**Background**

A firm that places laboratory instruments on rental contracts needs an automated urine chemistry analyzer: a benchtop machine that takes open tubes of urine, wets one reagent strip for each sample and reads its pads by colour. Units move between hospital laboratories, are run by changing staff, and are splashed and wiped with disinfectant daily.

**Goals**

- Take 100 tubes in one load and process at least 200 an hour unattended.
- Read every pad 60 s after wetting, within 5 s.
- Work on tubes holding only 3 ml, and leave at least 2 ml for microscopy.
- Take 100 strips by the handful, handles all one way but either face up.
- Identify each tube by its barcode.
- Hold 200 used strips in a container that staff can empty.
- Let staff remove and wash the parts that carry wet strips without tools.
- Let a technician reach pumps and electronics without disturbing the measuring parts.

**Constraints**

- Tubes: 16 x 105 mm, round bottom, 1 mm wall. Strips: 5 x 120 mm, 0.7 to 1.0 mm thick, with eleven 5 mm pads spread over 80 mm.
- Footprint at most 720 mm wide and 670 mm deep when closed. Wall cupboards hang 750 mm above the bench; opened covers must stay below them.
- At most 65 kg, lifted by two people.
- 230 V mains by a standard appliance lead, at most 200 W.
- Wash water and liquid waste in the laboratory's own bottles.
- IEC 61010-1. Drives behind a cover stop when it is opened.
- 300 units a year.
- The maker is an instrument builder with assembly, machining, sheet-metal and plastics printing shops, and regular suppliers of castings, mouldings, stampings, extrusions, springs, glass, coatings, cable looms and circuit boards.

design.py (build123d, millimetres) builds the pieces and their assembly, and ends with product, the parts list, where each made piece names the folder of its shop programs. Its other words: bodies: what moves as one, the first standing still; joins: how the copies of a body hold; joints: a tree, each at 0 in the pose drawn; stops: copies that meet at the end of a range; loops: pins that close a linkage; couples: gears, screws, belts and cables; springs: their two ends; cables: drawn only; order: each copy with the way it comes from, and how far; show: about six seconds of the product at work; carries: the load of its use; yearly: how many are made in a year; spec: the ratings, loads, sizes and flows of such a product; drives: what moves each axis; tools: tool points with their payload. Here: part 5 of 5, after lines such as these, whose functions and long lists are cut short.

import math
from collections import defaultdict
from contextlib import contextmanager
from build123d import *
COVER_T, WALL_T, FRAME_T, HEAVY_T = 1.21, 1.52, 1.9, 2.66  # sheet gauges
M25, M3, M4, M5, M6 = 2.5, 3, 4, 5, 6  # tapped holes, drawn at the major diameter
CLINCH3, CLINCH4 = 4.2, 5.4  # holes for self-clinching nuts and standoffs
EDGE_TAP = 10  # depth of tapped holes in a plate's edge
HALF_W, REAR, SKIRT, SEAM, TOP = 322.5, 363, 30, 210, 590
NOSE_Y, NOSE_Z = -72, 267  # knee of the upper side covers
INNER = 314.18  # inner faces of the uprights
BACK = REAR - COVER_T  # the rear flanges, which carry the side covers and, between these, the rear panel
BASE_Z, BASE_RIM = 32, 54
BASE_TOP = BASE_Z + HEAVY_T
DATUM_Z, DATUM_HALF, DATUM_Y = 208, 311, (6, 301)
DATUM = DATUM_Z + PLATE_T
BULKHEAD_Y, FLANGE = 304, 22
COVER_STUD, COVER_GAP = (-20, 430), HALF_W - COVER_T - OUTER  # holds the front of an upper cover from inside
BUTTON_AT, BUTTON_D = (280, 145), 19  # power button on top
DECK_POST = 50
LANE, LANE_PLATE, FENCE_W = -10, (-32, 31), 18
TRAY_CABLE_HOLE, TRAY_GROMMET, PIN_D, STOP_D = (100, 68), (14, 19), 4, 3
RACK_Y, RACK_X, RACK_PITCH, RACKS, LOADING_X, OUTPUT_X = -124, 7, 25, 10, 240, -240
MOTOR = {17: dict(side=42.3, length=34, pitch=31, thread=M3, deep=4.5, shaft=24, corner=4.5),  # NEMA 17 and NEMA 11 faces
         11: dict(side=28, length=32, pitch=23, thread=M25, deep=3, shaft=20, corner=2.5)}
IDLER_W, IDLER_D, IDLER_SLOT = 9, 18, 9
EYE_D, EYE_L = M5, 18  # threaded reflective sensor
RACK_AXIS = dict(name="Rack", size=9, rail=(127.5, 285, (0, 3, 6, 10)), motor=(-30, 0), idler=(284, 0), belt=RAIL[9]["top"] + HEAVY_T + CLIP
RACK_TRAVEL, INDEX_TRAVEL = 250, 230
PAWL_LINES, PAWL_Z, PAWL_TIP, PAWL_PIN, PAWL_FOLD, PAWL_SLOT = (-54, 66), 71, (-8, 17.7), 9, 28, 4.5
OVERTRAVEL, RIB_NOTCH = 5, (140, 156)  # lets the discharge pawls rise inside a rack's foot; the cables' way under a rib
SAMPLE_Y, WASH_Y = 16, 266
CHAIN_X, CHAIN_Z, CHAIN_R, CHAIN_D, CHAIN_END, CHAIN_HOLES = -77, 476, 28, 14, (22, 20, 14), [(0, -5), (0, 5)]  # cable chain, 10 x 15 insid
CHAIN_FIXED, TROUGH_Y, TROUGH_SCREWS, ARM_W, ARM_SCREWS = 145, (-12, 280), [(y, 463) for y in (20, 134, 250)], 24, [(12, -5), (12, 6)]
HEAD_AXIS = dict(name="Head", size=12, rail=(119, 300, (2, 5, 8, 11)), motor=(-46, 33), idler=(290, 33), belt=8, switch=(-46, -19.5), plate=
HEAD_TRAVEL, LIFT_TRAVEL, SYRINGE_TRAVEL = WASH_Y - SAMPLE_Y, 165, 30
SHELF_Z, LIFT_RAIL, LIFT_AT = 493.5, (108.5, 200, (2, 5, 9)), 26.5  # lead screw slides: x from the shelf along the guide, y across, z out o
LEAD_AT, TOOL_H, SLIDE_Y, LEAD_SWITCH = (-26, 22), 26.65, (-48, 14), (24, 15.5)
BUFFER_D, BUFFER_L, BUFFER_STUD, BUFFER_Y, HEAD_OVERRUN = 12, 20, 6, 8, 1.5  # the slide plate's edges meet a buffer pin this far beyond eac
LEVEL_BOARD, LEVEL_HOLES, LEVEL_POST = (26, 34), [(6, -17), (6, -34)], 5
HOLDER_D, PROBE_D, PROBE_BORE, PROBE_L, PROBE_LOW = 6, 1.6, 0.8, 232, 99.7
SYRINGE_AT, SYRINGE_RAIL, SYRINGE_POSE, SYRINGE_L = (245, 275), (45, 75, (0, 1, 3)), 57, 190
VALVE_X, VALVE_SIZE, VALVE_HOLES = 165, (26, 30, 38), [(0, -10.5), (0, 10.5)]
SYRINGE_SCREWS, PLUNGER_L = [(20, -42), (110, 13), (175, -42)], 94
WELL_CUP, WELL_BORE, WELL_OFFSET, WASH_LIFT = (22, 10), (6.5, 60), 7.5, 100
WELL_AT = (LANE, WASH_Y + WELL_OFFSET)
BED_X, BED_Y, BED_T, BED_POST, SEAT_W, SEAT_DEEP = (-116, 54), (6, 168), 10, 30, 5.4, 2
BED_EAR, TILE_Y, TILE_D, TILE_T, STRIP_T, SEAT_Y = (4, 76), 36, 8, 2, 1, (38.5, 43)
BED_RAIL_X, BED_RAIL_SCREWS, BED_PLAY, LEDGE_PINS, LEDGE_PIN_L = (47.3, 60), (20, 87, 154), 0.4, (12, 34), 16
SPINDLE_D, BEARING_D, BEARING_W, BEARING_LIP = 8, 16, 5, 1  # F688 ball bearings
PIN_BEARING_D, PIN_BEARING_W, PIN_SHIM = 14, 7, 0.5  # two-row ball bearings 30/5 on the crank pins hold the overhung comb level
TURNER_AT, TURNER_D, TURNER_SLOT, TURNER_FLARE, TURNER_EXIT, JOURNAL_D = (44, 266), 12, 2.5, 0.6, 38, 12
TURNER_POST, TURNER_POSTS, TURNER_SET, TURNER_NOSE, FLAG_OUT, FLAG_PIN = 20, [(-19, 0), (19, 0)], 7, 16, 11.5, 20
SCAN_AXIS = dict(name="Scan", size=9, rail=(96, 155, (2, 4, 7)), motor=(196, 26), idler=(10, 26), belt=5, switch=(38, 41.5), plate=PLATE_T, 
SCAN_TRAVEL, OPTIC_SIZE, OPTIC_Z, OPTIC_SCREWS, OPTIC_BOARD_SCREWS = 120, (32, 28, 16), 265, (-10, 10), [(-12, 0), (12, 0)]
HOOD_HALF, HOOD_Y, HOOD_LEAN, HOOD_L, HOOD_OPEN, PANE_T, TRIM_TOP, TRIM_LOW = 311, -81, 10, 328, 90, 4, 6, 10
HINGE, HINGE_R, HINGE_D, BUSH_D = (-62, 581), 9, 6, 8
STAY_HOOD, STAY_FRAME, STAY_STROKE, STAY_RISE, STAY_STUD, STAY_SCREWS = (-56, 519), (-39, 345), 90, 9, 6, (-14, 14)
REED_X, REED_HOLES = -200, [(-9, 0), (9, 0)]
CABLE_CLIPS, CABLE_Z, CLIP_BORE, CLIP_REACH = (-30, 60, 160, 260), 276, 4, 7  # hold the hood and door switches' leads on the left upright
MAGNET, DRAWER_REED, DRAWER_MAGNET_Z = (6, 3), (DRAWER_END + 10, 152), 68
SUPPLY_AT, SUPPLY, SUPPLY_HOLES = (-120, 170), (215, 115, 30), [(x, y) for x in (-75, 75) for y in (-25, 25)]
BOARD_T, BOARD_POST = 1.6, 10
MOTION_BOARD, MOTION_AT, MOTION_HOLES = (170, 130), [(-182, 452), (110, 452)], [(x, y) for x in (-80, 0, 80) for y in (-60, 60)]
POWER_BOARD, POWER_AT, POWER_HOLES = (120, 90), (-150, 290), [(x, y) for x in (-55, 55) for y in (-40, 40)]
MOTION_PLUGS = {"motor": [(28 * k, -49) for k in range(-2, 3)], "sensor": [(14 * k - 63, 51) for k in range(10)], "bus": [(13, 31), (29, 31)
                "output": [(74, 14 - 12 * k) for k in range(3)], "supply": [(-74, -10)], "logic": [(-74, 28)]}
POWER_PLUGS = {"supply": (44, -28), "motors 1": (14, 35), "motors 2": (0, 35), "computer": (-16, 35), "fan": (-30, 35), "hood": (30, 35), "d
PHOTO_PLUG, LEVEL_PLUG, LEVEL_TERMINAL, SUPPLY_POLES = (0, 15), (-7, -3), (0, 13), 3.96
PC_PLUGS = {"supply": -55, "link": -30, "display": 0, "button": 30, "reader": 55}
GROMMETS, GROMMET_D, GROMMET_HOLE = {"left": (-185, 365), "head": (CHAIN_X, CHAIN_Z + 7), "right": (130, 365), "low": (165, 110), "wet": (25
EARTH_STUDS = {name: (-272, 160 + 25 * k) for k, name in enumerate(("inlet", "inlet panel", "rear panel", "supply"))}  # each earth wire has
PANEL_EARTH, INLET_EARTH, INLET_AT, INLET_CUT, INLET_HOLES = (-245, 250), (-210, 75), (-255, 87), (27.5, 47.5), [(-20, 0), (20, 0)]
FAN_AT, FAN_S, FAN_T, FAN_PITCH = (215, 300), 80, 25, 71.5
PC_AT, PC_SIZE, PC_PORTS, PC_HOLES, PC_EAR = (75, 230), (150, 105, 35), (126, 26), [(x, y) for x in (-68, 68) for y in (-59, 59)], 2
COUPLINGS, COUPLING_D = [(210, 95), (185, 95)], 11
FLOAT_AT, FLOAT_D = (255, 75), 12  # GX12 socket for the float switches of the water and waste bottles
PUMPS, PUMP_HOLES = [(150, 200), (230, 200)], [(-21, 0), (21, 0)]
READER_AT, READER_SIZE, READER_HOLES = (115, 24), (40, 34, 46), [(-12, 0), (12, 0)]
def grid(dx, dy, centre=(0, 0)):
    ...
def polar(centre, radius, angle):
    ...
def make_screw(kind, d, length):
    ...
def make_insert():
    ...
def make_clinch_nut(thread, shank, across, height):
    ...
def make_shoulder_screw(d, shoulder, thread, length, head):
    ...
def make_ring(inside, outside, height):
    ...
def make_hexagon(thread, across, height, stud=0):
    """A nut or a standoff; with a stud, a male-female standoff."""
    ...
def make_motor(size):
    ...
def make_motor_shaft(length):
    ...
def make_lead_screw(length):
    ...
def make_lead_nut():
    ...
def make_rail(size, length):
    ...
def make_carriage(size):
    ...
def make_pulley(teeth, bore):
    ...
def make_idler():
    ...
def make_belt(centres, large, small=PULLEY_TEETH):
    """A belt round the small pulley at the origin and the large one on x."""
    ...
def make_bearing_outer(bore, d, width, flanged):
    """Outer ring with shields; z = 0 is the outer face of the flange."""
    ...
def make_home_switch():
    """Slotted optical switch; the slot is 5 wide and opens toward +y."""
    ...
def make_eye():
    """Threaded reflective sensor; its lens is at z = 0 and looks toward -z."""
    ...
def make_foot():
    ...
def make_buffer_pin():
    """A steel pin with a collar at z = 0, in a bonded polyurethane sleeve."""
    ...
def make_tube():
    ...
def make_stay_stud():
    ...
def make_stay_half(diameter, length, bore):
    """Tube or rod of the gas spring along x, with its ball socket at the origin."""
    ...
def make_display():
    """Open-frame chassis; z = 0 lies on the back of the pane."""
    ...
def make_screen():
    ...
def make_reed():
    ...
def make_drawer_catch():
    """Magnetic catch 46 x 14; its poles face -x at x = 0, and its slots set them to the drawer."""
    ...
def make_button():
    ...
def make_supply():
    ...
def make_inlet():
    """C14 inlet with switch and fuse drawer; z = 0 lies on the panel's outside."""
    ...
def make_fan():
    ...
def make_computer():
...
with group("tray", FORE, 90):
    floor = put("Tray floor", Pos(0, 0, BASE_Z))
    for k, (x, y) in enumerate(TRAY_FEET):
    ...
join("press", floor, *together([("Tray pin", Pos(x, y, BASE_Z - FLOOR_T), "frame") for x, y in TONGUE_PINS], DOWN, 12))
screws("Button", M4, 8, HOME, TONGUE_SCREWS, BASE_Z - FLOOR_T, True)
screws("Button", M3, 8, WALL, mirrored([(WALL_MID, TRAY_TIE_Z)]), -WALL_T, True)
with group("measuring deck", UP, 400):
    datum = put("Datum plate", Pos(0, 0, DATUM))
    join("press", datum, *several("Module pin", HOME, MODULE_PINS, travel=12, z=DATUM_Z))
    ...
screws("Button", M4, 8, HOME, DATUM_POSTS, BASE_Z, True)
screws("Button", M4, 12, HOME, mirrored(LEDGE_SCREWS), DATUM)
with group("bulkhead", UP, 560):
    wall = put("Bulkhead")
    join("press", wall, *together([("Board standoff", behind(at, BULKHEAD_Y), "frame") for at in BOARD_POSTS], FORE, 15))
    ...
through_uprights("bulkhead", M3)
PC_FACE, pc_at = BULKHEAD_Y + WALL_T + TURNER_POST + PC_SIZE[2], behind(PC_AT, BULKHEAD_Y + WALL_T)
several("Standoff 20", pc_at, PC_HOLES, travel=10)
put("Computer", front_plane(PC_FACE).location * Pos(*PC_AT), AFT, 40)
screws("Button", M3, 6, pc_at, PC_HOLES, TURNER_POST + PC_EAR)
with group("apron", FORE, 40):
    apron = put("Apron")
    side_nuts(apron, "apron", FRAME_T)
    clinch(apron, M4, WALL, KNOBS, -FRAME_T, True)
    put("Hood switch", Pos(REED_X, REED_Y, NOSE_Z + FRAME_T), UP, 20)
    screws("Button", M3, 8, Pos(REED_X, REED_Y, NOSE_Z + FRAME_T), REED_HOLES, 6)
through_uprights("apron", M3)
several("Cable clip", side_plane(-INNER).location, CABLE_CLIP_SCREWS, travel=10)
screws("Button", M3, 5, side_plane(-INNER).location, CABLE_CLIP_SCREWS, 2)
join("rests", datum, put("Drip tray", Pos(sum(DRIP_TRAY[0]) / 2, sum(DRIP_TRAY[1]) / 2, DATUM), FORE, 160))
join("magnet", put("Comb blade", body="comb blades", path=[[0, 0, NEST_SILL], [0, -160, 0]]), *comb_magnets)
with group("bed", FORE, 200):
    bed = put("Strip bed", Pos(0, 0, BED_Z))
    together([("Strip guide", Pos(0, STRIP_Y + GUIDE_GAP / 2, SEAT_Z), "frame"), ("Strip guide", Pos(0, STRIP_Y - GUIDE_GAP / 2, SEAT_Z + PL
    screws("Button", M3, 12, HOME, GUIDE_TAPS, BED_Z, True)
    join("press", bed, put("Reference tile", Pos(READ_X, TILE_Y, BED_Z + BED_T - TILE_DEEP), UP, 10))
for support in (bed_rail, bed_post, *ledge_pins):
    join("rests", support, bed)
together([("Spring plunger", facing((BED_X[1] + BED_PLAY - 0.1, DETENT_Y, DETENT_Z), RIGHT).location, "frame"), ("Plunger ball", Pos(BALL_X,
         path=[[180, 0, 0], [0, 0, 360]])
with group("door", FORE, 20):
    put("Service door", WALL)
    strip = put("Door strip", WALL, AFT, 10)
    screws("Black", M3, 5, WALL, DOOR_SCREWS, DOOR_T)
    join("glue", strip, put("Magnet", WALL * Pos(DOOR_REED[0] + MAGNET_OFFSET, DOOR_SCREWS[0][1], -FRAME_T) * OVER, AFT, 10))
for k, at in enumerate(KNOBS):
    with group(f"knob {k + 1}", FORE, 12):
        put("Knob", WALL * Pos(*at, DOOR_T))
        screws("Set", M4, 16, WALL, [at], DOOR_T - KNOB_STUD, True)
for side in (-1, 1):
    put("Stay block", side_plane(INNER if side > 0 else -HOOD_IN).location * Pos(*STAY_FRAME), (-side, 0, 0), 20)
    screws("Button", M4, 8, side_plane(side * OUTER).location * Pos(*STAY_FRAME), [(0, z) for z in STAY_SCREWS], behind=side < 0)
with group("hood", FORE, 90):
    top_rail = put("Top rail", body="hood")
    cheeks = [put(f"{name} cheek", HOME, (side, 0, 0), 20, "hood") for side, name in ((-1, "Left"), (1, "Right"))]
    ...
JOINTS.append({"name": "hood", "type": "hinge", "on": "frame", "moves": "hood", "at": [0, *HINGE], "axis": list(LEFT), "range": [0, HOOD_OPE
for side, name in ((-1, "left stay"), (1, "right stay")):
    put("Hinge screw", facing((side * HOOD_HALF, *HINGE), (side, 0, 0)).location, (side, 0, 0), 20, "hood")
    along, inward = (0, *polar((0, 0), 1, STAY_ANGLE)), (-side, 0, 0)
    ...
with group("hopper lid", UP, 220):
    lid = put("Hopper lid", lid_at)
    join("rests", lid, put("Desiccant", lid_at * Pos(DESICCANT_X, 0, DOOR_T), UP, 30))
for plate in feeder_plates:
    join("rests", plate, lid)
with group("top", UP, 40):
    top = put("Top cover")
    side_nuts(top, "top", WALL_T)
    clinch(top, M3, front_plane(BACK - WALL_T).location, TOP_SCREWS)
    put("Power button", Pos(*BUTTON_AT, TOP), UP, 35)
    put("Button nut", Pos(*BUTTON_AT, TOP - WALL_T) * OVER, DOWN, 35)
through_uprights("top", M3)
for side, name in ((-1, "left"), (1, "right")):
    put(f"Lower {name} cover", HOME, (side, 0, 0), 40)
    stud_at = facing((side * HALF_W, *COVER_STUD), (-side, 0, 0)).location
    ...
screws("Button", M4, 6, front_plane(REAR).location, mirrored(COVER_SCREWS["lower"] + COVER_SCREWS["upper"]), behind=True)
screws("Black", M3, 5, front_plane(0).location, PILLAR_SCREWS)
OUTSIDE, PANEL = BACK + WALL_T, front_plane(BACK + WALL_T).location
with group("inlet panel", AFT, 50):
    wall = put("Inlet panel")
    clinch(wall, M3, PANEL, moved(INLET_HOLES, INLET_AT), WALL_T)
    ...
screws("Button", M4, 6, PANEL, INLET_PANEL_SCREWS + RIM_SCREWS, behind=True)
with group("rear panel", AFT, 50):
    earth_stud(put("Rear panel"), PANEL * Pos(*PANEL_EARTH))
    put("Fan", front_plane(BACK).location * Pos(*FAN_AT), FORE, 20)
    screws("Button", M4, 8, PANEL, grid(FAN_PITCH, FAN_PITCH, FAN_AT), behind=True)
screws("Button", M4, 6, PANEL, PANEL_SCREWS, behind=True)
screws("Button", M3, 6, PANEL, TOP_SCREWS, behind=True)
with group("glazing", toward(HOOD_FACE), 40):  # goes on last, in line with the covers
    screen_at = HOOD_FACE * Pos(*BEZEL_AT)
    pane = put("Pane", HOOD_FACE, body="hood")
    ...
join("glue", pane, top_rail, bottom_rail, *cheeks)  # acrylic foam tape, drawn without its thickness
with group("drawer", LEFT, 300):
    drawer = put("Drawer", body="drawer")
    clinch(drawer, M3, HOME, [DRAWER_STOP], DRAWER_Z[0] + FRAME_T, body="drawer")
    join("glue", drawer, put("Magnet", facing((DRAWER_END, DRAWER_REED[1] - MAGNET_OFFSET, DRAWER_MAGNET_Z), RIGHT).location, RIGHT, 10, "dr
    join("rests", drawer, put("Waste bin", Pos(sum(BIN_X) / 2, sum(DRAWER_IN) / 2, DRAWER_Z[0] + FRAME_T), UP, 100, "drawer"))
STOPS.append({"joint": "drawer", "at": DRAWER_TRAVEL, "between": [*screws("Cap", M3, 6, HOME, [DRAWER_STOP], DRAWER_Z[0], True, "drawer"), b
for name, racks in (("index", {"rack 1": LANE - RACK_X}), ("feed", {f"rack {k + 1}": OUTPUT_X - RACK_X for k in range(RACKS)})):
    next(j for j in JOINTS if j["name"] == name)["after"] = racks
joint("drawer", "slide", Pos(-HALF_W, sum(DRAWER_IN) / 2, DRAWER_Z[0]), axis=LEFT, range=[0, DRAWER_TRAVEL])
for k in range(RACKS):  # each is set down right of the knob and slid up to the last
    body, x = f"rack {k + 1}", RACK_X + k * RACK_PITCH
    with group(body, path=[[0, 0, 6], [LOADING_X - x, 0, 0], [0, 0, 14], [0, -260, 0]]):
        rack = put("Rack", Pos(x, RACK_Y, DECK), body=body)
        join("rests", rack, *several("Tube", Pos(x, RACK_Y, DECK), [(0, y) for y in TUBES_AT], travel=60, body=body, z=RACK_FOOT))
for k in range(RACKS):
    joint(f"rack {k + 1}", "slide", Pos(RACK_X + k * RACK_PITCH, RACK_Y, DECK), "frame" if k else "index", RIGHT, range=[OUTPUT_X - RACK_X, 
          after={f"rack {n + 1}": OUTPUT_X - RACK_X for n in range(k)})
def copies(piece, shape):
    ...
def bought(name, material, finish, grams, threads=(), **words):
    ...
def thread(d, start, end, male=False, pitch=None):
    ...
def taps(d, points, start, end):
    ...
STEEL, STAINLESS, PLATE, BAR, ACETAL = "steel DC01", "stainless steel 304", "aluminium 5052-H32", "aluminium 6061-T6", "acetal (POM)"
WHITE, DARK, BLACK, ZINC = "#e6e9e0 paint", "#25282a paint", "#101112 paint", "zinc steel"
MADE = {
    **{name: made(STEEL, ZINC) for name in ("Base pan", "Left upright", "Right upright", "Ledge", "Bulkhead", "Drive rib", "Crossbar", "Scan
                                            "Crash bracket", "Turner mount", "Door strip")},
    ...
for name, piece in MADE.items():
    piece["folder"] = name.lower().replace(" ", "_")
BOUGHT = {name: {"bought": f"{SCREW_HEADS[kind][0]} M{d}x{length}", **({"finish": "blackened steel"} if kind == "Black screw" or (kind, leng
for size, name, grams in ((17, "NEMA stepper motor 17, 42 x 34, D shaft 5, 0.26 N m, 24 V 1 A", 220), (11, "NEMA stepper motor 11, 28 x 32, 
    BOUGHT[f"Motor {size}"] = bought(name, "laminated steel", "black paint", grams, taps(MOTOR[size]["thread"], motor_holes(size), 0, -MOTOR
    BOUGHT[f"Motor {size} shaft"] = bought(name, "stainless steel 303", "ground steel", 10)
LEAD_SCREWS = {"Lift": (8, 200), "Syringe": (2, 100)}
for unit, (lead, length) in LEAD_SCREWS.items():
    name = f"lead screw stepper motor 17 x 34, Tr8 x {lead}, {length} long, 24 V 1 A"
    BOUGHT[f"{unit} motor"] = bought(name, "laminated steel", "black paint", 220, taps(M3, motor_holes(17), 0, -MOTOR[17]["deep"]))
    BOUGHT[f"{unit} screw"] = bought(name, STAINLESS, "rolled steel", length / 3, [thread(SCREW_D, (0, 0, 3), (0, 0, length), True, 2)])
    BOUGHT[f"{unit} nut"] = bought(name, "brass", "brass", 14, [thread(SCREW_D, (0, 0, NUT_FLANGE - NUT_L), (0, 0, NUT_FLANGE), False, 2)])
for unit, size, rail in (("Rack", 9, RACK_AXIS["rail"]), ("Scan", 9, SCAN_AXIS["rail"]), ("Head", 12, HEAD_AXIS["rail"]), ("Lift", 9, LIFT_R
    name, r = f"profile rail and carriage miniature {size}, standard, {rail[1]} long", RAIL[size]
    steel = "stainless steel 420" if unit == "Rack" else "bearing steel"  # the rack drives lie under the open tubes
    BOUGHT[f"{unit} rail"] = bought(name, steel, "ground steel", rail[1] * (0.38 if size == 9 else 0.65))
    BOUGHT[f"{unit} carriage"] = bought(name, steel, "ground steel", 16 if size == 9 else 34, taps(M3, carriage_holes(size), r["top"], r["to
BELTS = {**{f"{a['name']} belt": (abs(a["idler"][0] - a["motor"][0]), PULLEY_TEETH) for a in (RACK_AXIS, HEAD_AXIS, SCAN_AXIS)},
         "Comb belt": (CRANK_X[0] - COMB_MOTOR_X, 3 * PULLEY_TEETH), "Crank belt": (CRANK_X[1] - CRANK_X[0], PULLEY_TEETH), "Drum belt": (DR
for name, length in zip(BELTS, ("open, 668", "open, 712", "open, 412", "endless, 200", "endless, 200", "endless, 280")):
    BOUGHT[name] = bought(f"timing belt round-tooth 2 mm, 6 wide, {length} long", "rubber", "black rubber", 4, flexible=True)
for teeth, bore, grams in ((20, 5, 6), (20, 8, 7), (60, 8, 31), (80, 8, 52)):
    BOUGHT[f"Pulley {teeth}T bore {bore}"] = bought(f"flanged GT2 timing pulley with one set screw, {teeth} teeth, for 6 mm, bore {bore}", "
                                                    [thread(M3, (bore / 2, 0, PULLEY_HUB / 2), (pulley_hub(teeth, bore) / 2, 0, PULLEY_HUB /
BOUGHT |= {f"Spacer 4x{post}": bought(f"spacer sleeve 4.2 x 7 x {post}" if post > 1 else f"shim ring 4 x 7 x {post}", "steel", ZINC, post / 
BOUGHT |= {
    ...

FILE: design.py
    "Face sensor": bought("reflective optical sensor M5 x 0.5, blue light, analogue output, 5 V", "brass", "nickel", 3, [thread(EYE_D, (0, 0, 0), (0, 0, EYE_L), True, 0.5)]),
    "Float socket": bought("GX12 panel socket, 4 poles", "zinc", "nickel", 6, [thread(FLOAT_D, (0, 0, 0), (0, 0, -9), True, 1)]),
    "Socket nut": bought("panel nut M12 x 1", "brass", "nickel", 2, [thread(FLOAT_D, (0, 0, 0), (0, 0, 3), False, 1)]),
    "Shim 3.2x6": bought("shim ring 3.2 x 6 x 1", "steel", "steel", 0.2),
    "Drawer catch": bought("magnetic catch 46 x 14, 4 kg", "ABS", "white plastic", 14),
    "Board standoff": {"bought": "STANDOFF M3x10"},
    "Earth stud": {"bought": "STUD M4x10"},
    "Earth tag": bought("ring terminal M4", "brass", "tin", 0.25),
    "Drum spacer": bought("spacer sleeve 8.2 x 11 x 3.8", "PA6", "white plastic", 0.2),
    "Spacer 3x5": bought("spacer sleeve 3.2 x 5 x 5", "PA6", "white plastic", 0.1),
    "Pawl screw": bought("shoulder screw 4 x 3, M3", STAINLESS, "stainless steel", 1.3, [thread(M3, (0, 0, 0), (0, 0, -3), True)]),
    "Hinge screw": bought("shoulder screw 6 x 6, M5, low head", STAINLESS, "stainless steel", 5, [thread(M5, (0, 0, 0), (0, 0, -12), True)]),
    "Deck standoff": bought("hexagon standoff M3 x 50", "brass", "nickel", 9, taps(M3, [(0, 0)], 0, EDGE_TAP) + taps(M3, [(0, 0)], DECK_POST, DECK_POST - EDGE_TAP)),
    **{name: bought(f"hexagon standoff male M3 x {length}", "brass", "nickel", length / 5, [thread(M3, (0, 0, 0), (0, 0, -6), True), *taps(M3, [(0, 0)], length, length - EDGE_TAP)])
       for name, length in (("Standoff 30", BED_POST), ("Standoff 20", TURNER_POST))},
    "Foot": bought("levelling foot 40, stud M6 x 30", "rubber", "black rubber", 30, [thread(M6, (0, 0, 13), (0, 0, 42), True)]),
    "Buffer pin": bought("stop pin 12 x 20, steel in a sleeve of polyurethane 90 Shore A, stud M5 x 6", "steel", "black rubber", 9, [thread(M5, (0, 0, 0), (0, 0, -BUFFER_STUD), True)]),
    "Home switch": bought("slotted optical switch, 5 mm slot, 5 V", "PBT", "black plastic", 3),
    "Reflective sensor": bought("reflective optical sensor M5 x 0.5, 5 V", "brass", "nickel", 3, [thread(EYE_D, (0, 0, 0), (0, 0, EYE_L), True, 0.5)]),
    **{name: bought("reed switch in a flanged case, 24 V 0.5 A", "PBT", "black plastic", 3) for name in ("Hood switch", "Door switch", "Drawer switch")},
    "Hood magnet": bought("magnet in a flanged case", "PBT", "black plastic", 4),
    "Stay stud": bought("gas spring strut 6/15, 245 open, 155 shut, 60 N, ball ends with short M6 studs", "steel", ZINC, 5, [thread(M6, (0, 0, 0), (0, 0, -STAY_STUD), True)]),
    "Stay tube": bought("gas spring strut 6/15, 245 open, 155 shut, 60 N, ball ends with short M6 studs", "mild steel S235", "black paint", 66),
    "Stay rod": bought("gas spring strut 6/15, 245 open, 155 shut, 60 N, ball ends with short M6 studs", "steel C35", "chrome", 34),
    "Display": bought("open-frame touch display 8.4 inch, 800 x 600, 12 V 6 W", "steel", ZINC, 520),
    "Touch screen": bought("open-frame touch display 8.4 inch, 800 x 600, 12 V 6 W", "glass", "#8fa8e8 plastic", 110),
    "Power button": bought("black panel push button 19 mm, momentary, domed, 2 A", STAINLESS, "blackened steel", 25, [thread(BUTTON_D, (0, 0, 0), (0, 0, -30), True, 1)]),
    "Button nut": bought("panel nut M19 x 1", "brass", "nickel", 4, [thread(BUTTON_D, (0, 0, 0), (0, 0, 3), False, 1)]),
    "Power supply": bought("enclosed power supply 100-250 V AC to 24 V 200 W, 8.8 A, 215 x 115 x 30", "aluminium", "aluminium", 660, taps(M4, SUPPLY_HOLES, 0, 5)),
    "Mains inlet": bought("IEC appliance inlet with switch, filter and fuse, C14, 250 V 4 A, screwed", "PA6", "black plastic", 45),
    "Fan": bought("axial fan 80 x 80 x 25, 24 V 2.4 W, with threaded inserts", "PBT", "black plastic", 75, taps(M4, grid(FAN_PITCH, FAN_PITCH), 0, EDGE_TAP)),
    "Computer": bought("fanless embedded PC, 24 V 20 W, with a two-wire RS-485 port, USB, RS232, PS/2, VGA and a 12 V display output", "aluminium", "aluminium", 700),
    "Grommet": bought("rubber grommet 22 x 28 x 1.5", "rubber", "black rubber", 3),
    "Tray grommet": bought("rubber grommet 14 x 19 x 1.5", "rubber", "black rubber", 1),
    "Hose grommet": bought("rubber grommet 8 x 12 x 6.4", "rubber", "black rubber", 1),
    "Coupling": bought("panel-mount quick coupling with hose barb 3 mm", "acetal", "white plastic", 5, [thread(COUPLING_D, (0, 0, 0), (0, 0, -12), True, 1)]),
    "Coupling nut": bought("panel nut M11 x 1", "brass", "nickel", 2, [thread(COUPLING_D, (0, 0, 0), (0, 0, 3), False, 1)]),
    "Pump": bought("diaphragm liquid pump 24 V 4 W, 300 ml/min", "PP", "dark grey plastic", 110),
    "Valve": bought("three-way solenoid valve, PEEK, 24 V 3 W, 1/4-28 ports", "PEEK", "#c9b48c plastic", 70, [thread(6.35, (-VALVE_SIZE[0] / 2, 0, TOOL_H), (7 - VALVE_SIZE[0] / 2, 0, TOOL_H), False, 0.907)]),
    "Syringe barrel": bought("glass syringe 500 microlitres, 30 mm stroke, PTFE seal, 1/4-28", "glass", "clear", 10, [thread(6.35, (0, 0, 0), (0, 0, 6), True, 0.907)]),
    "Syringe plunger": bought("glass syringe 500 microlitres, 30 mm stroke, PTFE seal, 1/4-28", "stainless steel 316", "stainless steel", 14),
    "Barcode reader": bought("fixed laser barcode scanner, 5 V 1 W", "zinc", "black paint", 90, taps(M3, READER_HOLES, 0, -7)),
    "Lens": bought("singlet lens 5 mm, f 6", "glass", "clear", 0.1),
    "Reference tile": bought("white ceramic reflectance standard 8 x 2", "ceramic", "white plastic", 0.4),
    "Desiccant": bought("desiccant cartridge 24 x 32", "PP", "white plastic", 10),
    "Tube": bought("urine test tube 16 x 105, round bottom", "PS", "clear", 5, prop=True),
}

# Supply rails. 230 V AC, 1 A: inlet with switch, fuse and filter -> power supply; earth to a stud of the bulkhead, and from three more to the supply, the inlet panel and the rear panel.
# The earth wires have the most slack, so they are the last to go taut when a panel is taken off.
# 24 V 8.8 A: power supply -> power board, fused at 7.5 A -> computer (1.3 A), fan (0.1 A) and the logic of both motion boards (0.3 A), always on, fused at 3 A.
# 24 V, switched: the power board's relay and, in series, a transistor that raises the rail in 60 ms at 0.8 A -> two motion boards, 2.5 A each, fused at 3 A.
# Both are held on through the hood switch, the door switch and the drawer switch in series, or the service switch. Each motion board reads that loop and its own rail, and runs nothing if they disagree.
# 5 V 1 A: a converter on each motion board -> its controller, the sensors. 12 V 0.5 A: computer -> display.
# Motion board 1: drivers (1 A, 2 A peak) for comb, scan, traverse, lift and index; their five home sensors, and those of lane and probe crash.
# The boards are alike, so three inputs and the outputs of the first are spare.
# Motion board 2: drivers for drum, turner, syringe, feed and discharge; their five home sensors, the two face sensors (on analogue inputs), the rack sensor
# and the bottles' two float switches; switches for both pumps and the valve, fused at 1 A.
# Computer: its own RS-485 port (A, B and ground) links it through both motion boards; display, power button and barcode reader.
CABLES, PASSED = [], defaultdict(int)
MOTOR_CABLE, SENSOR_CABLE, PAIR, HOSE = (3.4, "black rubber"), (2.4, "grey plastic"), (3.6, "black rubber"), (6, "clear")
WIRE, LEAD, PLUG_PITCH = 2.2, 1.3, 2.5
BOARD_FACE, LOOM_Y, to = BULKHEAD_Y + BOARD_POST + BOARD_T, (341, 347, 353), dict
CHAIN_LOOP = [to(y=-33, r=CHAIN_R), to(z=CHAIN_Z + CHAIN_D / 2, r=CHAIN_R)]


def cable(kind, body, start, *moves):
    """Each move gives the coordinates that change up to the next bend, "on" where another body takes the cable over, and "r" where the bend's radius is given."""
    (d, finish), corners, bodies = kind, [Vector(start)], [body]
    for move in moves:
        corners.append(Vector([move.get(axis, value) for axis, value in zip("xyz", corners[-1])]))
        bodies.append(move.get("on", bodies[-1]))
    runs = [b - a for a, b in zip(corners, corners[1:])]
    room = [run.length * (0.95 if k in (0, len(runs) - 1) else 0.48) for k, run in enumerate(runs)]
    points = [(body, corners[0], runs[0])]
    for k, (a, b) in enumerate(zip(runs, runs[1:])):
        reach = min(moves[k].get("r", 4 * d) * math.tan(math.radians(a.get_angle(b)) / 2), room[k], room[k + 1])
        points += [(bodies[k + 1], corners[k + 1] - a.normalized() * reach, a), (bodies[k + 1], corners[k + 1] + b.normalized() * reach, b)]
    points.append((bodies[-1], corners[-1], runs[-1]))
    CABLES.append({"d": d, "finish": finish, "through": [[on, [round(v, 2) for v in at], [round(v, 3) for v in way.normalized()]] for on, at, way in points]})


def leads(start, spread, way, socket, poles):
    """Both wires of a two-pole part, side by side from its terminals to the poles of their socket."""
    def shifted(moves, by):
        return [move | {axis: move[axis] + shift for axis, shift in zip("xyz", by) if axis in move} for move in moves]

    for side, finish in ((1, "red plastic"), (-1, "black plastic")):
        cable((LEAD, finish), "frame", Vector(start) + Vector(spread) * side, *shifted(way, Vector(spread) * side), *shifted(socket, Vector(poles) * side * PLUG_PITCH / 2))


def place_in(grommet, centre=None):
    """The next free place in a grommet's bore."""
    k = PASSED[grommet]
    PASSED[grommet] += 1
    x, z = polar(centre or GROMMETS[grommet], *((3.4 * (k < 4), 90 * k) if k < 5 else (7.6, 40 * k)))
    return to(x=x, z=z)


def through(grommet, layer, y=278):
    """From the wet side through the bulkhead, to one of the three layers of the loom."""
    return [place_in(grommet) | to(y=y, on="frame"), to(y=LOOM_Y[layer])] + [to(z=GROMMETS["right"][1] - 15)] * (grommet == "low")


def in_chain(lane):
    """From the head into the cable chain, side by side with the others, round its loop and out of its fixed end."""
    return [to(y=48 - 3 * lane, on="traverse"), to(x=CHAIN_X - 5.6 + 2.9 * lane, z=ARM_Z + CHAIN_D / 2), *CHAIN_LOOP, to(y=200, on="frame")]


def plug(at, place):
    """Over a socket of a board on the bulkhead, and down into it."""
    return [to(x=at[0] - place[0], z=at[1] + place[1]), to(y=BOARD_FACE)]


def motion(board, kind, k=0):
    return plug(MOTION_AT[board - 1], MOTION_PLUGS[kind][k])


def computer(name):
    return [to(x=PC_AT[0] + PC_PLUGS[name], y=PC_FACE - 14, z=PC_AT[1] + 90), to(z=PC_AT[1] + PC_SIZE[1] / 2 + 1)]


def from_tray():
    return [place_in("tray", TRAY_CABLE_HOLE) | to(y=-20), to(y=250)]


def start_at(moves):
    """The first point of a cable that begins at a socket, and its way out."""
    return (moves[0]["x"], BOARD_FACE, moves[0]["z"]), to(y=LOOM_Y[2])

NOTCH_AT, FEED_NOTCH_AT, FLOOR_RUN = point(DISCHARGE_RIB, sum(RIB_NOTCH) / 2)[0], point(FEED_RIB, sum(RIB_NOTCH) / 2)[0], BASE_Z + 2.5
SENSOR_PORTS |= {"drawer": ("frame", point(DRAWER_SWITCH, 14, 0, 3)), **{name: ("frame", (FLOAT_AT[0], OUTSIDE - 14, FLOAT_AT[1] + z)) for name, z in (("water", 1.5), ("waste", -1.5))}}
MOTOR_WAYS = {
    (1, "index motor"): [to(z=140), to(x=-30, y=LOOM_Y[1]), to(z=350)],
    (1, "lift motor"): [to(x=32), to(y=20, z=ARM_Z + CHAIN_D / 2), *in_chain(0), *through("head", 0, 285)],
    (1, "traverse motor"): [to(y=278), *through("left", 0)],
    (1, "scan motor"): [to(y=270), *through("left", 0, 270)],
    (1, "comb motor"): [to(z=330), *through("left", 0)],
    (2, "discharge motor"): [to(x=104), to(y=-100, z=FLOOR_RUN + 2), to(y=-60), *from_tray(), *through("low", 0)],
    (2, "feed motor"): [to(x=NOTCH_AT + 40), to(y=-145), to(x=NOTCH_AT + 3, z=FLOOR_RUN), to(y=-24), to(x=70), *from_tray(), *through("low", 0)],
    (2, "syringe motor"): [to(x=212), to(z=335), *through("right", 0)],
    (2, "drum motor"): [to(x=205), to(y=240), to(z=335), *through("right", 0)],
    (2, "turner"): [to(x=16), to(z=350), *through("right", 0)],
}
SENSOR_WAYS = {
    (1, "index"): [to(x=-27), to(y=LOOM_Y[1]), to(z=350)],
    (1, "lift"): [to(x=24), to(z=ARM_Z + CHAIN_D), *in_chain(1), *through("head", 1, 285)],
    (1, "traverse"): [to(x=-28), to(z=376), to(x=-90), to(y=278), *through("left", 1)],
    (1, "scan"): [to(x=-90), to(z=356), to(y=260), *through("left", 1)],
    (1, "comb"): [to(y=224), to(z=352), to(x=-140), *through("left", 1)],
    (1, "lane"): [to(z=44), to(x=NOTCH_AT - 6), to(y=-150, z=FLOOR_RUN), to(y=-14), to(x=70), *from_tray(), *through("low", 1)],
    (1, "crash"): [to(x=-22), to(y=48), to(x=-16, z=378, on="traverse"), to(x=-32), to(z=556), *in_chain(3), *through("head", 1, 285)],
    (0, "drawer"): [to(y=235), to(z=104), to(x=120), *through("low", 1)],  # a guard switch, so it goes to the power board
    (2, "face 1"): [to(x=214), to(y=250), *through("right", 1)],
    (2, "face 2"): [to(x=210), to(y=254), *through("right", 1)],
    (2, "rack"): [to(x=80), to(y=250), *through("low", 1)],
    (2, "discharge"): [to(y=-50), to(x=96), *from_tray(), *through("low", 1)],
    (2, "feed"): [to(y=-174), to(x=FEED_NOTCH_AT, z=FLOOR_RUN), to(y=-60), *from_tray(), *through("low", 1)],
    (2, "syringe"): [to(y=262), to(x=200), to(z=340), *through("right", 1)],
    (2, "drum"): [to(y=11), to(x=205), to(y=245), *through("right", 1)],
    (2, "turner"): [to(y=9), to(x=200), to(y=258), *through("right", 1)],
    (2, "water"): [to(y=LOOM_Y[0] - 8), to(x=160), to(z=345)],
    (2, "waste"): [to(y=LOOM_Y[0] - 12), to(x=156), to(z=345)],
}
for kind, sockets, ports, ways in ((MOTOR_CABLE, "motor", MOTOR_PORTS, MOTOR_WAYS), (SENSOR_CABLE, "sensor", SENSOR_PORTS, SENSOR_WAYS)):
    for board in (1, 2):
        for k, name in enumerate(name for number, name in ways if number == board):
            cable(kind, *ports[name], *ways[board, name], *motion(board, sockets, k))

LEVEL, VALVE = PLACES["Level board"][0], PLACES["Valve"][0]
PROBE_TOP = PROBE_LOW + LIFT_TRAVEL + PROBE_L
cable(SENSOR_CABLE, "scan", point(PLACES["Photometer board"][0], *PHOTO_PLUG, BOARD_T), to(z=305), to(x=-74, z=345), to(z=366), to(y=270, on="frame"), *through("left", 2), *motion(1, "bus", 1))
cable(SENSOR_CABLE, "lift", point(LEVEL, *LEVEL_PLUG, BOARD_T), to(x=28), to(y=-58), to(x=-2), to(z=378, on="traverse"), to(x=-24), to(z=552), *in_chain(2), *through("head", 2, 285), *motion(1, "bus", 0))
cable((1.2, "red plastic"), "lift", point(LEVEL, *LEVEL_TERMINAL, BOARD_T), to(x=14), to(y=SAMPLE_Y - 10, z=PROBE_TOP - 9), to(x=LANE, on="probe"), to(y=SAMPLE_Y - PROBE_D / 2))
cable((CHAIN_D, "black plastic"), "traverse", (CHAIN_X, SAMPLE_Y - CHAIN_END[1] / 2, ARM_Z + CHAIN_D / 2), *CHAIN_LOOP, to(y=CHAIN_FIXED - CHAIN_END[1] / 2, on="frame"))
for k, (x, y) in enumerate(PUMPS):
    leads((x, y - 55, BASE_TOP + 20), (0.7, 0, 0.7), [to(y=y - 72), to(z=130), to(x=185, y=245), *through("low", 2)], motion(2, "output", k), DOWN)
leads(point(VALVE, VALVE_SIZE[0] / 2 + 24, 0, 20), (0.7, 0.7, 0), [to(z=495), to(x=170), to(z=410), *through("right", 2)], motion(2, "output", 2), DOWN)
cable(PAIR, "frame", *start_at(motion(2, "link", 0)), *computer("link"))
cable(PAIR, "frame", *start_at(motion(2, "link", 1)), *motion(1, "link", 0))
cable((4, "black rubber"), "hood", point(PLACES["Display"][0], 0, 39, -8), dict(zip("xyz", point(PLACES["Display"][0], 0, 70, -8))), to(y=-45), to(z=430), to(x=265, y=10, on="frame"), to(z=545),
      *through("hood", 0), to(x=150, z=380), *computer("display"))
leads((*BUTTON_AT, TOP - 30), (1, 0, 0), [to(z=545), *through("hood", 1), to(x=160, z=380)], computer("button"), RIGHT)
cable(PAIR, "frame", (READER_AT[0], READER_AT[1] + READER_SIZE[1] / 2, DATUM_Z - BED_POST - 20), to(y=250), *through("low", 1), *computer("reader"))
CLIPPED_X = -INNER + CLIP_BORE / 2 + 1  # the hood and door switches' leads run along the apron, then through the clips on the left upright
leads((REED_X - 14, REED_Y, NOSE_Z + FRAME_T + 3), (0, 0, 0.7), [to(x=-298), to(x=CLIPPED_X - 0.7, y=-46, z=CABLE_Z), to(y=294), *through("left", 1, 294)], plug(POWER_AT, POWER_PLUGS["hood"]), RIGHT)
leads(point(DOOR_SWITCH, -14, 0, 3), (0, 0, 0.7), [to(x=-296), to(x=CLIPPED_X + 0.7, y=44, z=CABLE_Z), to(y=290), *through("left", 1, 290)], plug(POWER_AT, POWER_PLUGS["door"]), RIGHT)
cable(SENSOR_CABLE, *SENSOR_PORTS["drawer"], *SENSOR_WAYS[0, "drawer"], *plug(POWER_AT, POWER_PLUGS["drawer"]))
for board in (1, 2):
    cable((4, "dark grey plastic"), "frame", *start_at(plug(POWER_AT, POWER_PLUGS[f"motors {board}"])), to(x=MOTION_AT[board - 1][0] + 40, z=385), *motion(board, "supply"))
    cable(SENSOR_CABLE, "frame", *start_at(plug(POWER_AT, POWER_PLUGS[f"logic {board}"])), to(x=MOTION_AT[board - 1][0] + 52, z=380), *motion(board, "logic"))
cable(PAIR, "frame", *start_at(plug(POWER_AT, POWER_PLUGS["computer"])), *computer("supply"))
leads((FAN_AT[0] - FAN_S / 2, LOOM_Y[1], FAN_AT[1] + 34), (0, 0, 0.8), [to(x=-38), to(x=-48, z=275), to(x=-74)], plug(POWER_AT, POWER_PLUGS["fan"]), RIGHT)  # with a service loop

TERMINAL_X, TERMINAL_Y = SUPPLY_AT[0] - SUPPLY[0] / 2 + 8, BULKHEAD_Y + WALL_T + 16.5
TERMINALS, TAB_Y, EARTH_Y = [SUPPLY_AT[1] + 9.5 * k for k in range(-4, 5)], OUTSIDE - 32, BULKHEAD_Y + WALL_T + 1.2
for finish, terminal, side in (("red plastic", 7, 1), ("black plastic", 4, -1)):
    cable((2.8, finish), "frame", (TERMINAL_X, TERMINAL_Y, TERMINALS[terminal]), to(y=LOOM_Y[side < 0]), *plug(POWER_AT, (POWER_PLUGS["supply"][0] - side * SUPPLY_POLES / 2, POWER_PLUGS["supply"][1])))
for finish, terminal, side in (("brown plastic", 0, 1), ("blue plastic", 1, -1)):
    cable((WIRE, finish), "frame", (INLET_AT[0] + 7 * side, TAB_Y, INLET_AT[1] - 15.5), to(y=315), to(z=TERMINALS[terminal]), to(y=LOOM_Y[0]), to(x=TERMINAL_X), to(y=TERMINAL_Y))
EARTH, TAGS = (WIRE, "#9acd32 plastic"), {name: (x + (-4 if "panel" in name else 4), EARTH_Y, z) for name, (x, z) in EARTH_STUDS.items()}
cable(EARTH, "frame", TAGS["inlet"], to(x=INLET_AT[0], y=309), to(z=222), to(y=325), to(z=INLET_AT[1] - 11.5), to(y=TAB_Y))
cable(EARTH, "frame", TAGS["supply"], to(x=-240), to(y=LOOM_Y[0]), to(z=TERMINALS[2]), to(x=TERMINAL_X), to(y=TERMINAL_Y))
cable(EARTH, "frame", TAGS["inlet panel"], to(x=-290), to(y=324), to(z=58), to(x=INLET_EARTH[0]), to(y=BACK - 1.2), to(z=INLET_EARTH[1] - 4))
cable(EARTH, "frame", TAGS["rear panel"], to(x=-290), to(y=324), to(z=372), to(x=PANEL_EARTH[0], y=LOOM_Y[1]), to(z=285), to(y=BACK - 1.2, z=270), to(z=PANEL_EARTH[1] + 4))

# Hoses: water coupling -> pump 2 -> valve -> probe; wash well -> pump 1 -> waste coupling.
BARBS = [[(x + side * 8, y + 5, BASE_TOP + 46) for side in (-1, 1)] for x, y in PUMPS]
for pump, (x, z), aside, loop in ((1, COUPLINGS[1], 5, 180), (0, COUPLINGS[0], -5, 160)):  # a loop behind the bulkhead lets each be pushed on its barb before the panel is screwed on
    cable(HOSE, "frame", BARBS[pump][1], to(z=110), to(x=GROMMETS["wet"][0] + aside, y=255, z=GROMMETS["wet"][1]), to(y=322), to(z=loop), to(x=x), to(z=z), to(y=OUTSIDE - 22))
cable(HOSE, "frame", (*WELL_AT, DATUM + WELL_LOW), to(z=120), to(x=BARBS[0][0][0], y=BARBS[0][0][1]), to(z=BARBS[0][0][2]))
inlet, outlet = (point(VALVE, 7, side * VALVE_SIZE[1] / 2, TOOL_H) for side in (1, -1))
cable(HOSE, "frame", BARBS[1][0], to(z=140), to(x=DATUM_HOSE_HOLE[0], y=DATUM_HOSE_HOLE[1], z=170), to(z=inlet[2]), to(x=inlet[0]))
cable((2, "clear"), "probe", (LANE, SAMPLE_Y, PROBE_TOP), to(z=PROBE_TOP + 14), to(y=43), to(z=400, on="traverse"), to(x=-28), to(z=526), *in_chain(4), to(y=294), to(x=outlet[0] + 18), to(y=outlet[1], z=outlet[2] + 16),
      to(z=outlet[2]), to(x=outlet[0]))

TO_LANE, FOLDED = LANE - RACK_X, {f"discharge pawl {k}": PAWL_FOLD for k in (1, 2)}
SHOW = [
    {"move": {"hood": HOOD_OPEN, "feed": TO_LANE, **{f"rack {k + 1}": TO_LANE for k in range(RACKS)}}, "seconds": 1},
    {"move": {"index": -50, "drum": 90, "turner": 90, "discharge": -60}, "seconds": 0.5},
    {"move": {"lift": 160, "turner": 0, "discharge": -140}, "seconds": 0.6},
    {"move": {"syringe": -SYRINGE_TRAVEL, "turner": 90 + TURNER_EXIT, "discharge": -220}, "seconds": 0.7},
    {"move": {"lift": 0, "comb": 360, "turner": 90}, "seconds": 0.7},
    {"move": {"traverse": 35, "index": -70}, "seconds": 0.2},
    {"move": {"lift": 8}, "seconds": 0.1},
    {"move": {"traverse": 110, "syringe": 0, "scan": SCAN_TRAVEL, "index": -INDEX_TRAVEL}, "seconds": 0.8},
    {"move": {"lift": 0}, "seconds": 0.1},
    {"move": {"traverse": HEAD_TRAVEL, "index": 0, "scan": 0}, "seconds": 0.7},
    {"move": {"lift": 40, "discharge": -234, **FOLDED}, "seconds": 0.2},
    {"move": {"lift": WASH_LIFT, "discharge": -RACK_TRAVEL}, "seconds": 0.2},
    {"move": dict.fromkeys(FOLDED, 0), "seconds": 0.1},
    {"move": {"discharge": -243}, "seconds": 0.1},
    {"move": {"lift": 0, "discharge": -93, "rack 1": TO_LANE - 150}, "seconds": 0.8},
]

if __name__ == "__main__":
    assembly = Compound(children=[
        *copies("Base pan", make_base_pan()),  # Base pan
        *copies("Drive rib", make_drive_rib()),  # Drive rib
        *copies("Hook", make_hook()),  # Hook
        *copies("Belt clip", make_belt_clip()),  # Belt clip
        *copies("Drawer runner", make_drawer_runner()),  # Drawer runner
        *copies("Front wall", make_front_wall()),  # Front wall
        *copies("Mouth guide", make_mouth_guide()),  # Mouth guide
        *copies("Left upright", make_left_upright()),  # Left upright
        *copies("Hinge bush", make_hinge_bush()),  # Hinge bush
        *copies("Ledge", make_ledge()),  # Ledge
        *copies("Right upright", make_right_upright()),  # Right upright
        *copies("Tray floor", make_tray_floor()),  # Tray floor
        *copies("Crossbar", make_crossbar()),  # Crossbar
        *copies("Pawl", make_pawl()),  # Pawl
        *copies("Tray front", make_tray_front()),  # Tray front
        *copies("Tray side", make_tray_side()),  # Tray side
        *copies("Lane plate", make_lane_plate()),  # Lane plate
        *copies("Left deck", make_left_deck()),  # Left deck
        *copies("Right deck", make_right_deck()),  # Right deck
        *copies("Left fence", make_left_fence()),  # Left fence
        *copies("Right fence", make_right_fence()),  # Right fence
        *copies("Datum plate", make_datum_plate()),  # Datum plate
        *copies("Comb wall", make_comb_wall()),  # Comb wall
        *copies("Crank shaft", make_crank_shaft()),  # Crank shaft
        *copies("Crank", make_crank()),  # Crank
        *copies("Comb carrier", make_comb_carrier()),  # Comb carrier
        *copies("Comb blade", make_comb_blade()),  # Comb blade
        *copies("Drip tray", make_drip_tray()),  # Drip tray
        *copies("Strip bed", make_strip_bed()),  # Strip bed
        *copies("Strip guide", make_strip_guide()),  # Strip guide
        *copies("Feeder rear plate", make_feeder_rear()),  # Feeder rear plate
        *copies("Turner", make_turner()),  # Turner
        *copies("Guide plate", make_guide_plate()),  # Guide plate
        *copies("Feeder front plate", make_feeder_front()),  # Feeder front plate
        *copies("Drum", make_drum()),  # Drum
        *copies("Drum shaft", make_drum_shaft()),  # Drum shaft
        *copies("Hopper", make_hopper()),  # Hopper
        *copies("Reader bridge", make_reader_bridge()),  # Reader bridge
        *copies("Scan plate", make_scan_plate()),  # Scan plate
        *copies("Optical block", make_optical_block()),  # Optical block
        *copies("Photometer board", make_photometer_board()),  # Photometer board
        *copies("Gantry", make_gantry()),  # Gantry
        *copies("Slide plate", make_slide_plate()),  # Slide plate
        *copies("Head flag", make_head_flag()),  # Head flag
        *copies("Nut block", make_nut_block()),  # Nut block
        *copies("Motor shelf", make_motor_shelf()),  # Motor shelf
        *copies("Probe holder", make_probe_holder()),  # Probe holder
        *copies("Probe", make_probe()),  # Probe
        *copies("Level board", make_level_board()),  # Level board
        *copies("Wash well", make_wash_well()),  # Wash well
        *copies("Tunnel wall", make_tunnel_wall()),  # Tunnel wall
        *copies("Bulkhead", make_bulkhead()),  # Bulkhead
        *copies("Motion board", make_motion_board()),  # Motion board
        *copies("Power board", make_power_board()),  # Power board
        *copies("Syringe plate", make_syringe_plate()),  # Syringe plate
        *copies("Apron", make_apron()),  # Apron
        *copies("Service door", make_service_door()),  # Service door
        *copies("Knob", make_knob()),  # Knob
        *copies("Stay block", make_stay_block()),  # Stay block
        *copies("Top rail", make_top_rail()),  # Top rail
        *copies("Left cheek", make_left_cheek()),  # Left cheek
        *copies("Right cheek", make_right_cheek()),  # Right cheek
        *copies("Bottom rail", make_bottom_rail()),  # Bottom rail
        *copies("Hopper lid", make_hopper_lid()),  # Hopper lid
        *copies("Top cover", make_top_cover()),  # Top cover
        *copies("Lower left cover", make_lower_left_cover()),  # Lower left cover
        *copies("Upper left cover", make_upper_left_cover()),  # Upper left cover
        *copies("Lower right cover", make_lower_right_cover()),  # Lower right cover
        *copies("Upper right cover", make_upper_right_cover()),  # Upper right cover
        *copies("Rear panel", make_rear_panel()),  # Rear panel
        *copies("Pane", make_pane()),  # Pane
        *copies("Bezel", make_bezel()),  # Bezel
        *copies("Drawer", make_drawer()),  # Drawer
        *copies("Waste bin", make_waste_bin()),  # Waste bin
        *copies("Rack", make_rack()),  # Rack
        *copies("Lifting bar", make_lifting_bar()),  # Lifting bar
        *copies("Datum post", make_datum_post()),  # Datum post
        *copies("Bed post", make_bed_post()),  # Bed post
        *copies("Comb arm", make_comb_arm()),  # Comb arm
        *copies("Turner mount", make_turner_mount()),  # Turner mount
        *copies("Shroud", make_shroud()),  # Shroud
        *copies("Wiper", make_wiper()),  # Wiper
        *copies("Baffle", make_baffle()),  # Baffle
        *copies("Gusset", make_gusset()),  # Gusset
        *copies("Chain trough", make_chain_trough()),  # Chain trough
        *copies("Chain arm", make_chain_arm()),  # Chain arm
        *copies("Probe spring", make_probe_spring()),  # Probe spring
        *copies("Crash bracket", make_crash_bracket()),  # Crash bracket
        *copies("Door strip", make_door_strip()),  # Door strip
        *copies("Inlet panel", make_inlet_panel()),  # Inlet panel
        *copies("Gantry post", make_gantry_post()),  # Gantry post
        *copies("Bed rail", make_bed_rail()),  # Bed rail
        *copies("Wiper bar", make_wiper_bar()),  # Wiper bar
        *copies("Crash flag", make_crash_flag()),  # Crash flag
        *copies("Foot", make_foot()),  # Foot
        *copies("Nut M6", make_hexagon(M6, 10, 5.2)),  # Nut M6
        *copies("Clinch nut M4", make_clinch_nut(M4, CLINCH4, 7.9, 2)),  # Clinch nut M4
        *copies("Rack rail", make_rail(9, RACK_AXIS["rail"][1])),  # Rack rail
        *copies("Rack carriage", make_carriage(9)),  # Rack carriage
        *copies("Motor 17", make_motor(17)),  # Motor 17
        *copies("Motor 17 shaft", make_motor_shaft(MOTOR[17]["shaft"])),  # Motor 17 shaft
        *copies("Pulley 20T bore 5", make_pulley(20, 5)),  # Pulley 20T bore 5
        *copies("Spacer 4x13", make_ring(4.2, 7, 13)),  # Spacer 4x13
        *copies("Idler sleeve", make_ring(4.05, 7.2, IDLER_W)),  # Idler sleeve
        *copies("Idler", make_idler()),  # Idler
        *copies("Nut M4", make_hexagon(M4, 7, 3.2)),  # Nut M4
        *copies("Home switch", make_home_switch()),  # Home switch

        *copies("Rack belt", make_belt(*BELTS["Rack belt"])),  # Rack belt
        *copies("Clinch nut M3", make_clinch_nut(M3, CLINCH3, 6.3, 1.5)),  # Clinch nut M3
        *copies("Standoff 30", make_hexagon(M3, 5.5, BED_POST, 6)),  # Standoff 30
        *copies("Drawer catch", make_drawer_catch()),  # Drawer catch
        *copies("Pump", make_pump()),  # Pump
        *copies("Tray grommet", make_grommet(*TRAY_GROMMET)),  # Tray grommet
        *copies("Hose grommet", make_grommet(*HOSE_GROMMET)),  # Hose grommet
        *copies("Stop pin", make_ring(0, STOP_D, 5)),  # Stop pin
        *copies("Pawl screw", make_shoulder_screw(PIN_D, SHOULDER_L, M3, 3, 7)),  # Pawl screw
        *copies("Deck standoff", make_hexagon(M3, 5.5, DECK_POST)),  # Deck standoff
        *copies("Reflective sensor", make_eye()),  # Reflective sensor
        *copies("Sensor nut", make_hexagon(EYE_D, 8, 2.5)),  # Sensor nut
        *copies("Tray pin", make_ring(0, PIN_D, 8)),  # Tray pin
        *copies("Washer M3", make_ring(3.2, 7, 0.5)),  # Washer M3
        *copies("Bearing F688 outer", make_bearing_outer(SPINDLE_D, BEARING_D, BEARING_W, True)),  # Bearing F688 outer
        *copies("Bearing F688 inner", make_ring(SPINDLE_D, SPINDLE_D + 3, BEARING_W)),  # Bearing F688 inner
        *copies("Pulley 60T bore 8", make_pulley(60, 8)),  # Pulley 60T bore 8
        *copies("Comb belt", make_belt(*BELTS["Comb belt"])),  # Comb belt
        *copies("Pulley 20T bore 8", make_pulley(20, 8)),  # Pulley 20T bore 8
        *copies("Crank belt", make_belt(*BELTS["Crank belt"])),  # Crank belt
        *copies("Shim 5x10", make_ring(5.1, 10, PIN_SHIM)),  # Shim 5x10
        *copies("Bearing 30-5 outer", make_bearing_outer(M5, PIN_BEARING_D, PIN_BEARING_W, False)),  # Bearing 30-5 outer
        *copies("Bearing 30-5 inner", make_ring(M5, M5 + 3, PIN_BEARING_W)),  # Bearing 30-5 inner
        *copies("Reference tile", make_ring(0, TILE_D, TILE_T)),  # Reference tile
        *copies("Motor 11", make_motor(11)),  # Motor 11
        *copies("Motor 11 shaft", make_motor_shaft(MOTOR[11]["shaft"])),  # Motor 11 shaft
        *copies("Drum spacer", make_ring(8.2, 11, 3.8)),  # Drum spacer
        *copies("Pulley 80T bore 8", make_pulley(80, 8)),  # Pulley 80T bore 8
        *copies("Drum belt", make_belt(*BELTS["Drum belt"])),  # Drum belt
        *copies("Scan rail", make_rail(9, SCAN_AXIS["rail"][1])),  # Scan rail
        *copies("Scan carriage", make_carriage(9)),  # Scan carriage
        *copies("Spacer 4x0.5", make_ring(4.2, 7, 0.5)),  # Spacer 4x0.5
        *copies("Lens", make_ring(0, LENS_D, LENS_T)),  # Lens
        *copies("Scan belt", make_belt(*BELTS["Scan belt"])),  # Scan belt
        *copies("Head rail", make_rail(12, HEAD_AXIS["rail"][1])),  # Head rail
        *copies("Head carriage", make_carriage(12)),  # Head carriage
        *copies("Spacer 4x3.5", make_ring(4.2, 7, 3.5)),  # Spacer 4x3.5
        *copies("Shim 3.2x6", make_ring(3.2, 6, 1)),  # Shim 3.2x6
        *copies("Head belt", make_belt(*BELTS["Head belt"])),  # Head belt
        *copies("Buffer pin", make_buffer_pin()),  # Buffer pin
        *copies("Lift rail", make_rail(9, LIFT_RAIL[1])),  # Lift rail
        *copies("Lift carriage", make_carriage(9)),  # Lift carriage
        *copies("Lift nut", make_lead_nut()),  # Lift nut
        *copies("Lift motor", make_motor(17)),  # Lift motor
        *copies("Lift screw", make_lead_screw(LEAD_SCREWS["Lift"][1])),  # Lift screw
        *copies("Spacer 3x5", make_ring(3.2, 5, LEVEL_POST)),  # Spacer 3x5
        *copies("Barcode reader", make_barcode_reader()),  # Barcode reader
        *copies("Board standoff", make_ring(M3, CLINCH3, BOARD_POST)),  # Board standoff
        *copies("Earth stud", make_ring(0, M4, 10)),  # Earth stud
        *copies("Earth tag", make_ring(4.3, 8, 0.8)),  # Earth tag
        *copies("Grommet", make_grommet()),  # Grommet
        *copies("Power supply", make_supply()),  # Power supply
        *copies("Syringe rail", make_rail(9, SYRINGE_RAIL[1])),  # Syringe rail
        *copies("Syringe carriage", make_carriage(9)),  # Syringe carriage
        *copies("Syringe nut", make_lead_nut()),  # Syringe nut
        *copies("Syringe motor", make_motor(17)),  # Syringe motor
        *copies("Syringe screw", make_lead_screw(LEAD_SCREWS["Syringe"][1])),  # Syringe screw
        *copies("Valve", make_valve()),  # Valve
        *copies("Syringe barrel", make_syringe()),  # Syringe barrel
        *copies("Syringe plunger", make_plunger(PLUNGER_L)),  # Syringe plunger
        *copies("Hood switch", make_reed()),  # Hood switch
        *copies("Hood magnet", make_reed()),  # Hood magnet
        *copies("Hinge screw", make_shoulder_screw(HINGE_D, 6, M5, 12, 10)),  # Hinge screw
        *copies("Stay stud", make_stay_stud()),  # Stay stud
        *copies("Stay rod", make_stay_half(6, 126, 0)),  # Stay rod
        *copies("Stay tube", make_stay_half(15, 138, 6.06)),  # Stay tube
        *copies("Desiccant", make_desiccant()),  # Desiccant
        *copies("Power button", make_button()),  # Power button
        *copies("Button nut", make_hexagon(BUTTON_D, 22, 3)),  # Button nut
        *copies("Cover stud", make_ring(0, M3, 12)),  # Cover stud
        *copies("Cover spacer", make_ring(3.1, 7, COVER_GAP)),  # Cover spacer
        *copies("Cover nut", make_hexagon(M3, 5.5, 2.4)),  # Cover nut
        *copies("Fan", make_fan()),  # Fan
        *copies("Computer", make_computer()),  # Computer
        *copies("Mains inlet", make_inlet()),  # Mains inlet
        *copies("Coupling", make_coupling()),  # Coupling
        *copies("Coupling nut", make_hexagon(COUPLING_D, 15, 3)),  # Coupling nut
        *copies("Display", make_display()),  # Display
        *copies("Touch screen", make_screen()),  # Touch screen
        *copies("Insert", make_insert()),  # Insert
        *copies("Tube", make_tube()),  # Tube
        *copies("Module pin", make_ring(0, STOP_D, 10)),  # Module pin
        *copies("Flag pin", make_ring(0, STOP_D, FLAG_PIN)),  # Flag pin
        *copies("Magnet", make_ring(0, *MAGNET)),  # Magnet
        *copies("Holder clip", make_clip()),  # Holder clip
        *copies("Lock nut M4", make_hexagon(M4, 7, 5)),  # Lock nut M4
        *copies("Toothed washer", make_ring(4.3, 8, 0.5)),  # Toothed washer
        *copies("Ledge pin", make_ring(0, PIN_D, LEDGE_PIN_L)),  # Ledge pin
        *copies("Spring plunger", make_spring_plunger()),  # Spring plunger
        *copies("Plunger ball", make_plunger_ball()),  # Plunger ball
        *copies("Cable clip", make_cable_clip()),  # Cable clip
        *copies("Chain end", make_chain_end()),  # Chain end
        *copies("Face sensor", make_eye()),  # Face sensor
        *copies("Float socket", make_float_socket()),  # Float socket
        *copies("Socket nut", make_hexagon(FLOAT_D, 15, 3)),  # Socket nut
        *copies("Standoff 20", make_hexagon(M3, 5.5, TURNER_POST, 6)),  # Standoff 20
        *copies("Door switch", make_reed()),  # Door switch
        *copies("Drawer switch", make_reed()),  # Drawer switch
        *copies("Black screw M3x12", make_screw(*SCREWS["Black screw M3x12"])),  # Black screw M3x12
        *copies("Black screw M3x5", make_screw(*SCREWS["Black screw M3x5"])),  # Black screw M3x5
        *copies("Button screw M2.5x5", make_screw(*SCREWS["Button screw M2.5x5"])),  # Button screw M2.5x5
        *copies("Button screw M3x10", make_screw(*SCREWS["Button screw M3x10"])),  # Button screw M3x10
        *copies("Button screw M3x12", make_screw(*SCREWS["Button screw M3x12"])),  # Button screw M3x12
        *copies("Button screw M3x16", make_screw(*SCREWS["Button screw M3x16"])),  # Button screw M3x16
        *copies("Button screw M3x5", make_screw(*SCREWS["Button screw M3x5"])),  # Button screw M3x5
        *copies("Button screw M3x6", make_screw(*SCREWS["Button screw M3x6"])),  # Button screw M3x6
        *copies("Button screw M3x8", make_screw(*SCREWS["Button screw M3x8"])),  # Button screw M3x8
        *copies("Button screw M4x12", make_screw(*SCREWS["Button screw M4x12"])),  # Button screw M4x12
        *copies("Button screw M4x16", make_screw(*SCREWS["Button screw M4x16"])),  # Button screw M4x16
        *copies("Button screw M4x5", make_screw(*SCREWS["Button screw M4x5"])),  # Button screw M4x5
        *copies("Button screw M4x6", make_screw(*SCREWS["Button screw M4x6"])),  # Button screw M4x6
        *copies("Button screw M4x8", make_screw(*SCREWS["Button screw M4x8"])),  # Button screw M4x8
        *copies("Cap screw M3x10", make_screw(*SCREWS["Cap screw M3x10"])),  # Cap screw M3x10
        *copies("Cap screw M3x12", make_screw(*SCREWS["Cap screw M3x12"])),  # Cap screw M3x12
        *copies("Cap screw M3x30", make_screw(*SCREWS["Cap screw M3x30"])),  # Cap screw M3x30
        *copies("Cap screw M3x6", make_screw(*SCREWS["Cap screw M3x6"])),  # Cap screw M3x6
        *copies("Cap screw M3x8", make_screw(*SCREWS["Cap screw M3x8"])),  # Cap screw M3x8
        *copies("Cap screw M4x20", make_screw(*SCREWS["Cap screw M4x20"])),  # Cap screw M4x20
        *copies("Cap screw M4x25", make_screw(*SCREWS["Cap screw M4x25"])),  # Cap screw M4x25
        *copies("Cap screw M4x30", make_screw(*SCREWS["Cap screw M4x30"])),  # Cap screw M4x30
        *copies("Cap screw M5x14", make_screw(*SCREWS["Cap screw M5x14"])),  # Cap screw M5x14
        *copies("Countersunk screw M3x12", make_screw(*SCREWS["Countersunk screw M3x12"])),  # Countersunk screw M3x12
        *copies("Countersunk screw M3x8", make_screw(*SCREWS["Countersunk screw M3x8"])),  # Countersunk screw M3x8
        *copies("Countersunk screw M4x12", make_screw(*SCREWS["Countersunk screw M4x12"])),  # Countersunk screw M4x12
        *copies("Set screw M3x10", make_screw(*SCREWS["Set screw M3x10"])),  # Set screw M3x10
        *copies("Set screw M3x4", make_screw(*SCREWS["Set screw M3x4"])),  # Set screw M3x4
        *copies("Set screw M3x5", make_screw(*SCREWS["Set screw M3x5"])),  # Set screw M3x5
        *copies("Set screw M3x6", make_screw(*SCREWS["Set screw M3x6"])),  # Set screw M3x6
        *copies("Set screw M4x10", make_screw(*SCREWS["Set screw M4x10"])),  # Set screw M4x10
        *copies("Set screw M4x16", make_screw(*SCREWS["Set screw M4x16"])),  # Set screw M4x16
    ])

product = {
    "name": "Automated urine chemistry analyzer",
    "yearly": 300,
    "pieces": MADE | BOUGHT,
    "bodies": dict(BODIES),
    "joins": JOINS,
    "joints": JOINTS,
    "stops": STOPS,
    "springs": SPRINGS,
    "loops": LOOPS,
    "couples": COUPLES,
    "drives": DRIVES,
    "tools": [{"on": probe, "at": [LANE, SAMPLE_Y, PROBE_LOW + LIFT_TRAVEL], "payload_kg": 0.05}],
    "carries": [{"on": ["Right deck-1"], "newtons": 25}],  # ten full racks
    "cables": CABLES,
    "order": ORDER,
    "show": SHOW,
    "spec": {"size": [645, 600, 605], "grams": 54000, "volts": 230, "watts": 200,
             "flows": [{"of": "water", "bar": 1, "in": [LANE, SAMPLE_Y, PROBE_TOP - 1], "out": [LANE, SAMPLE_Y, PROBE_TOP - PROBE_L + 1], "bore": PROBE_BORE}]},
}
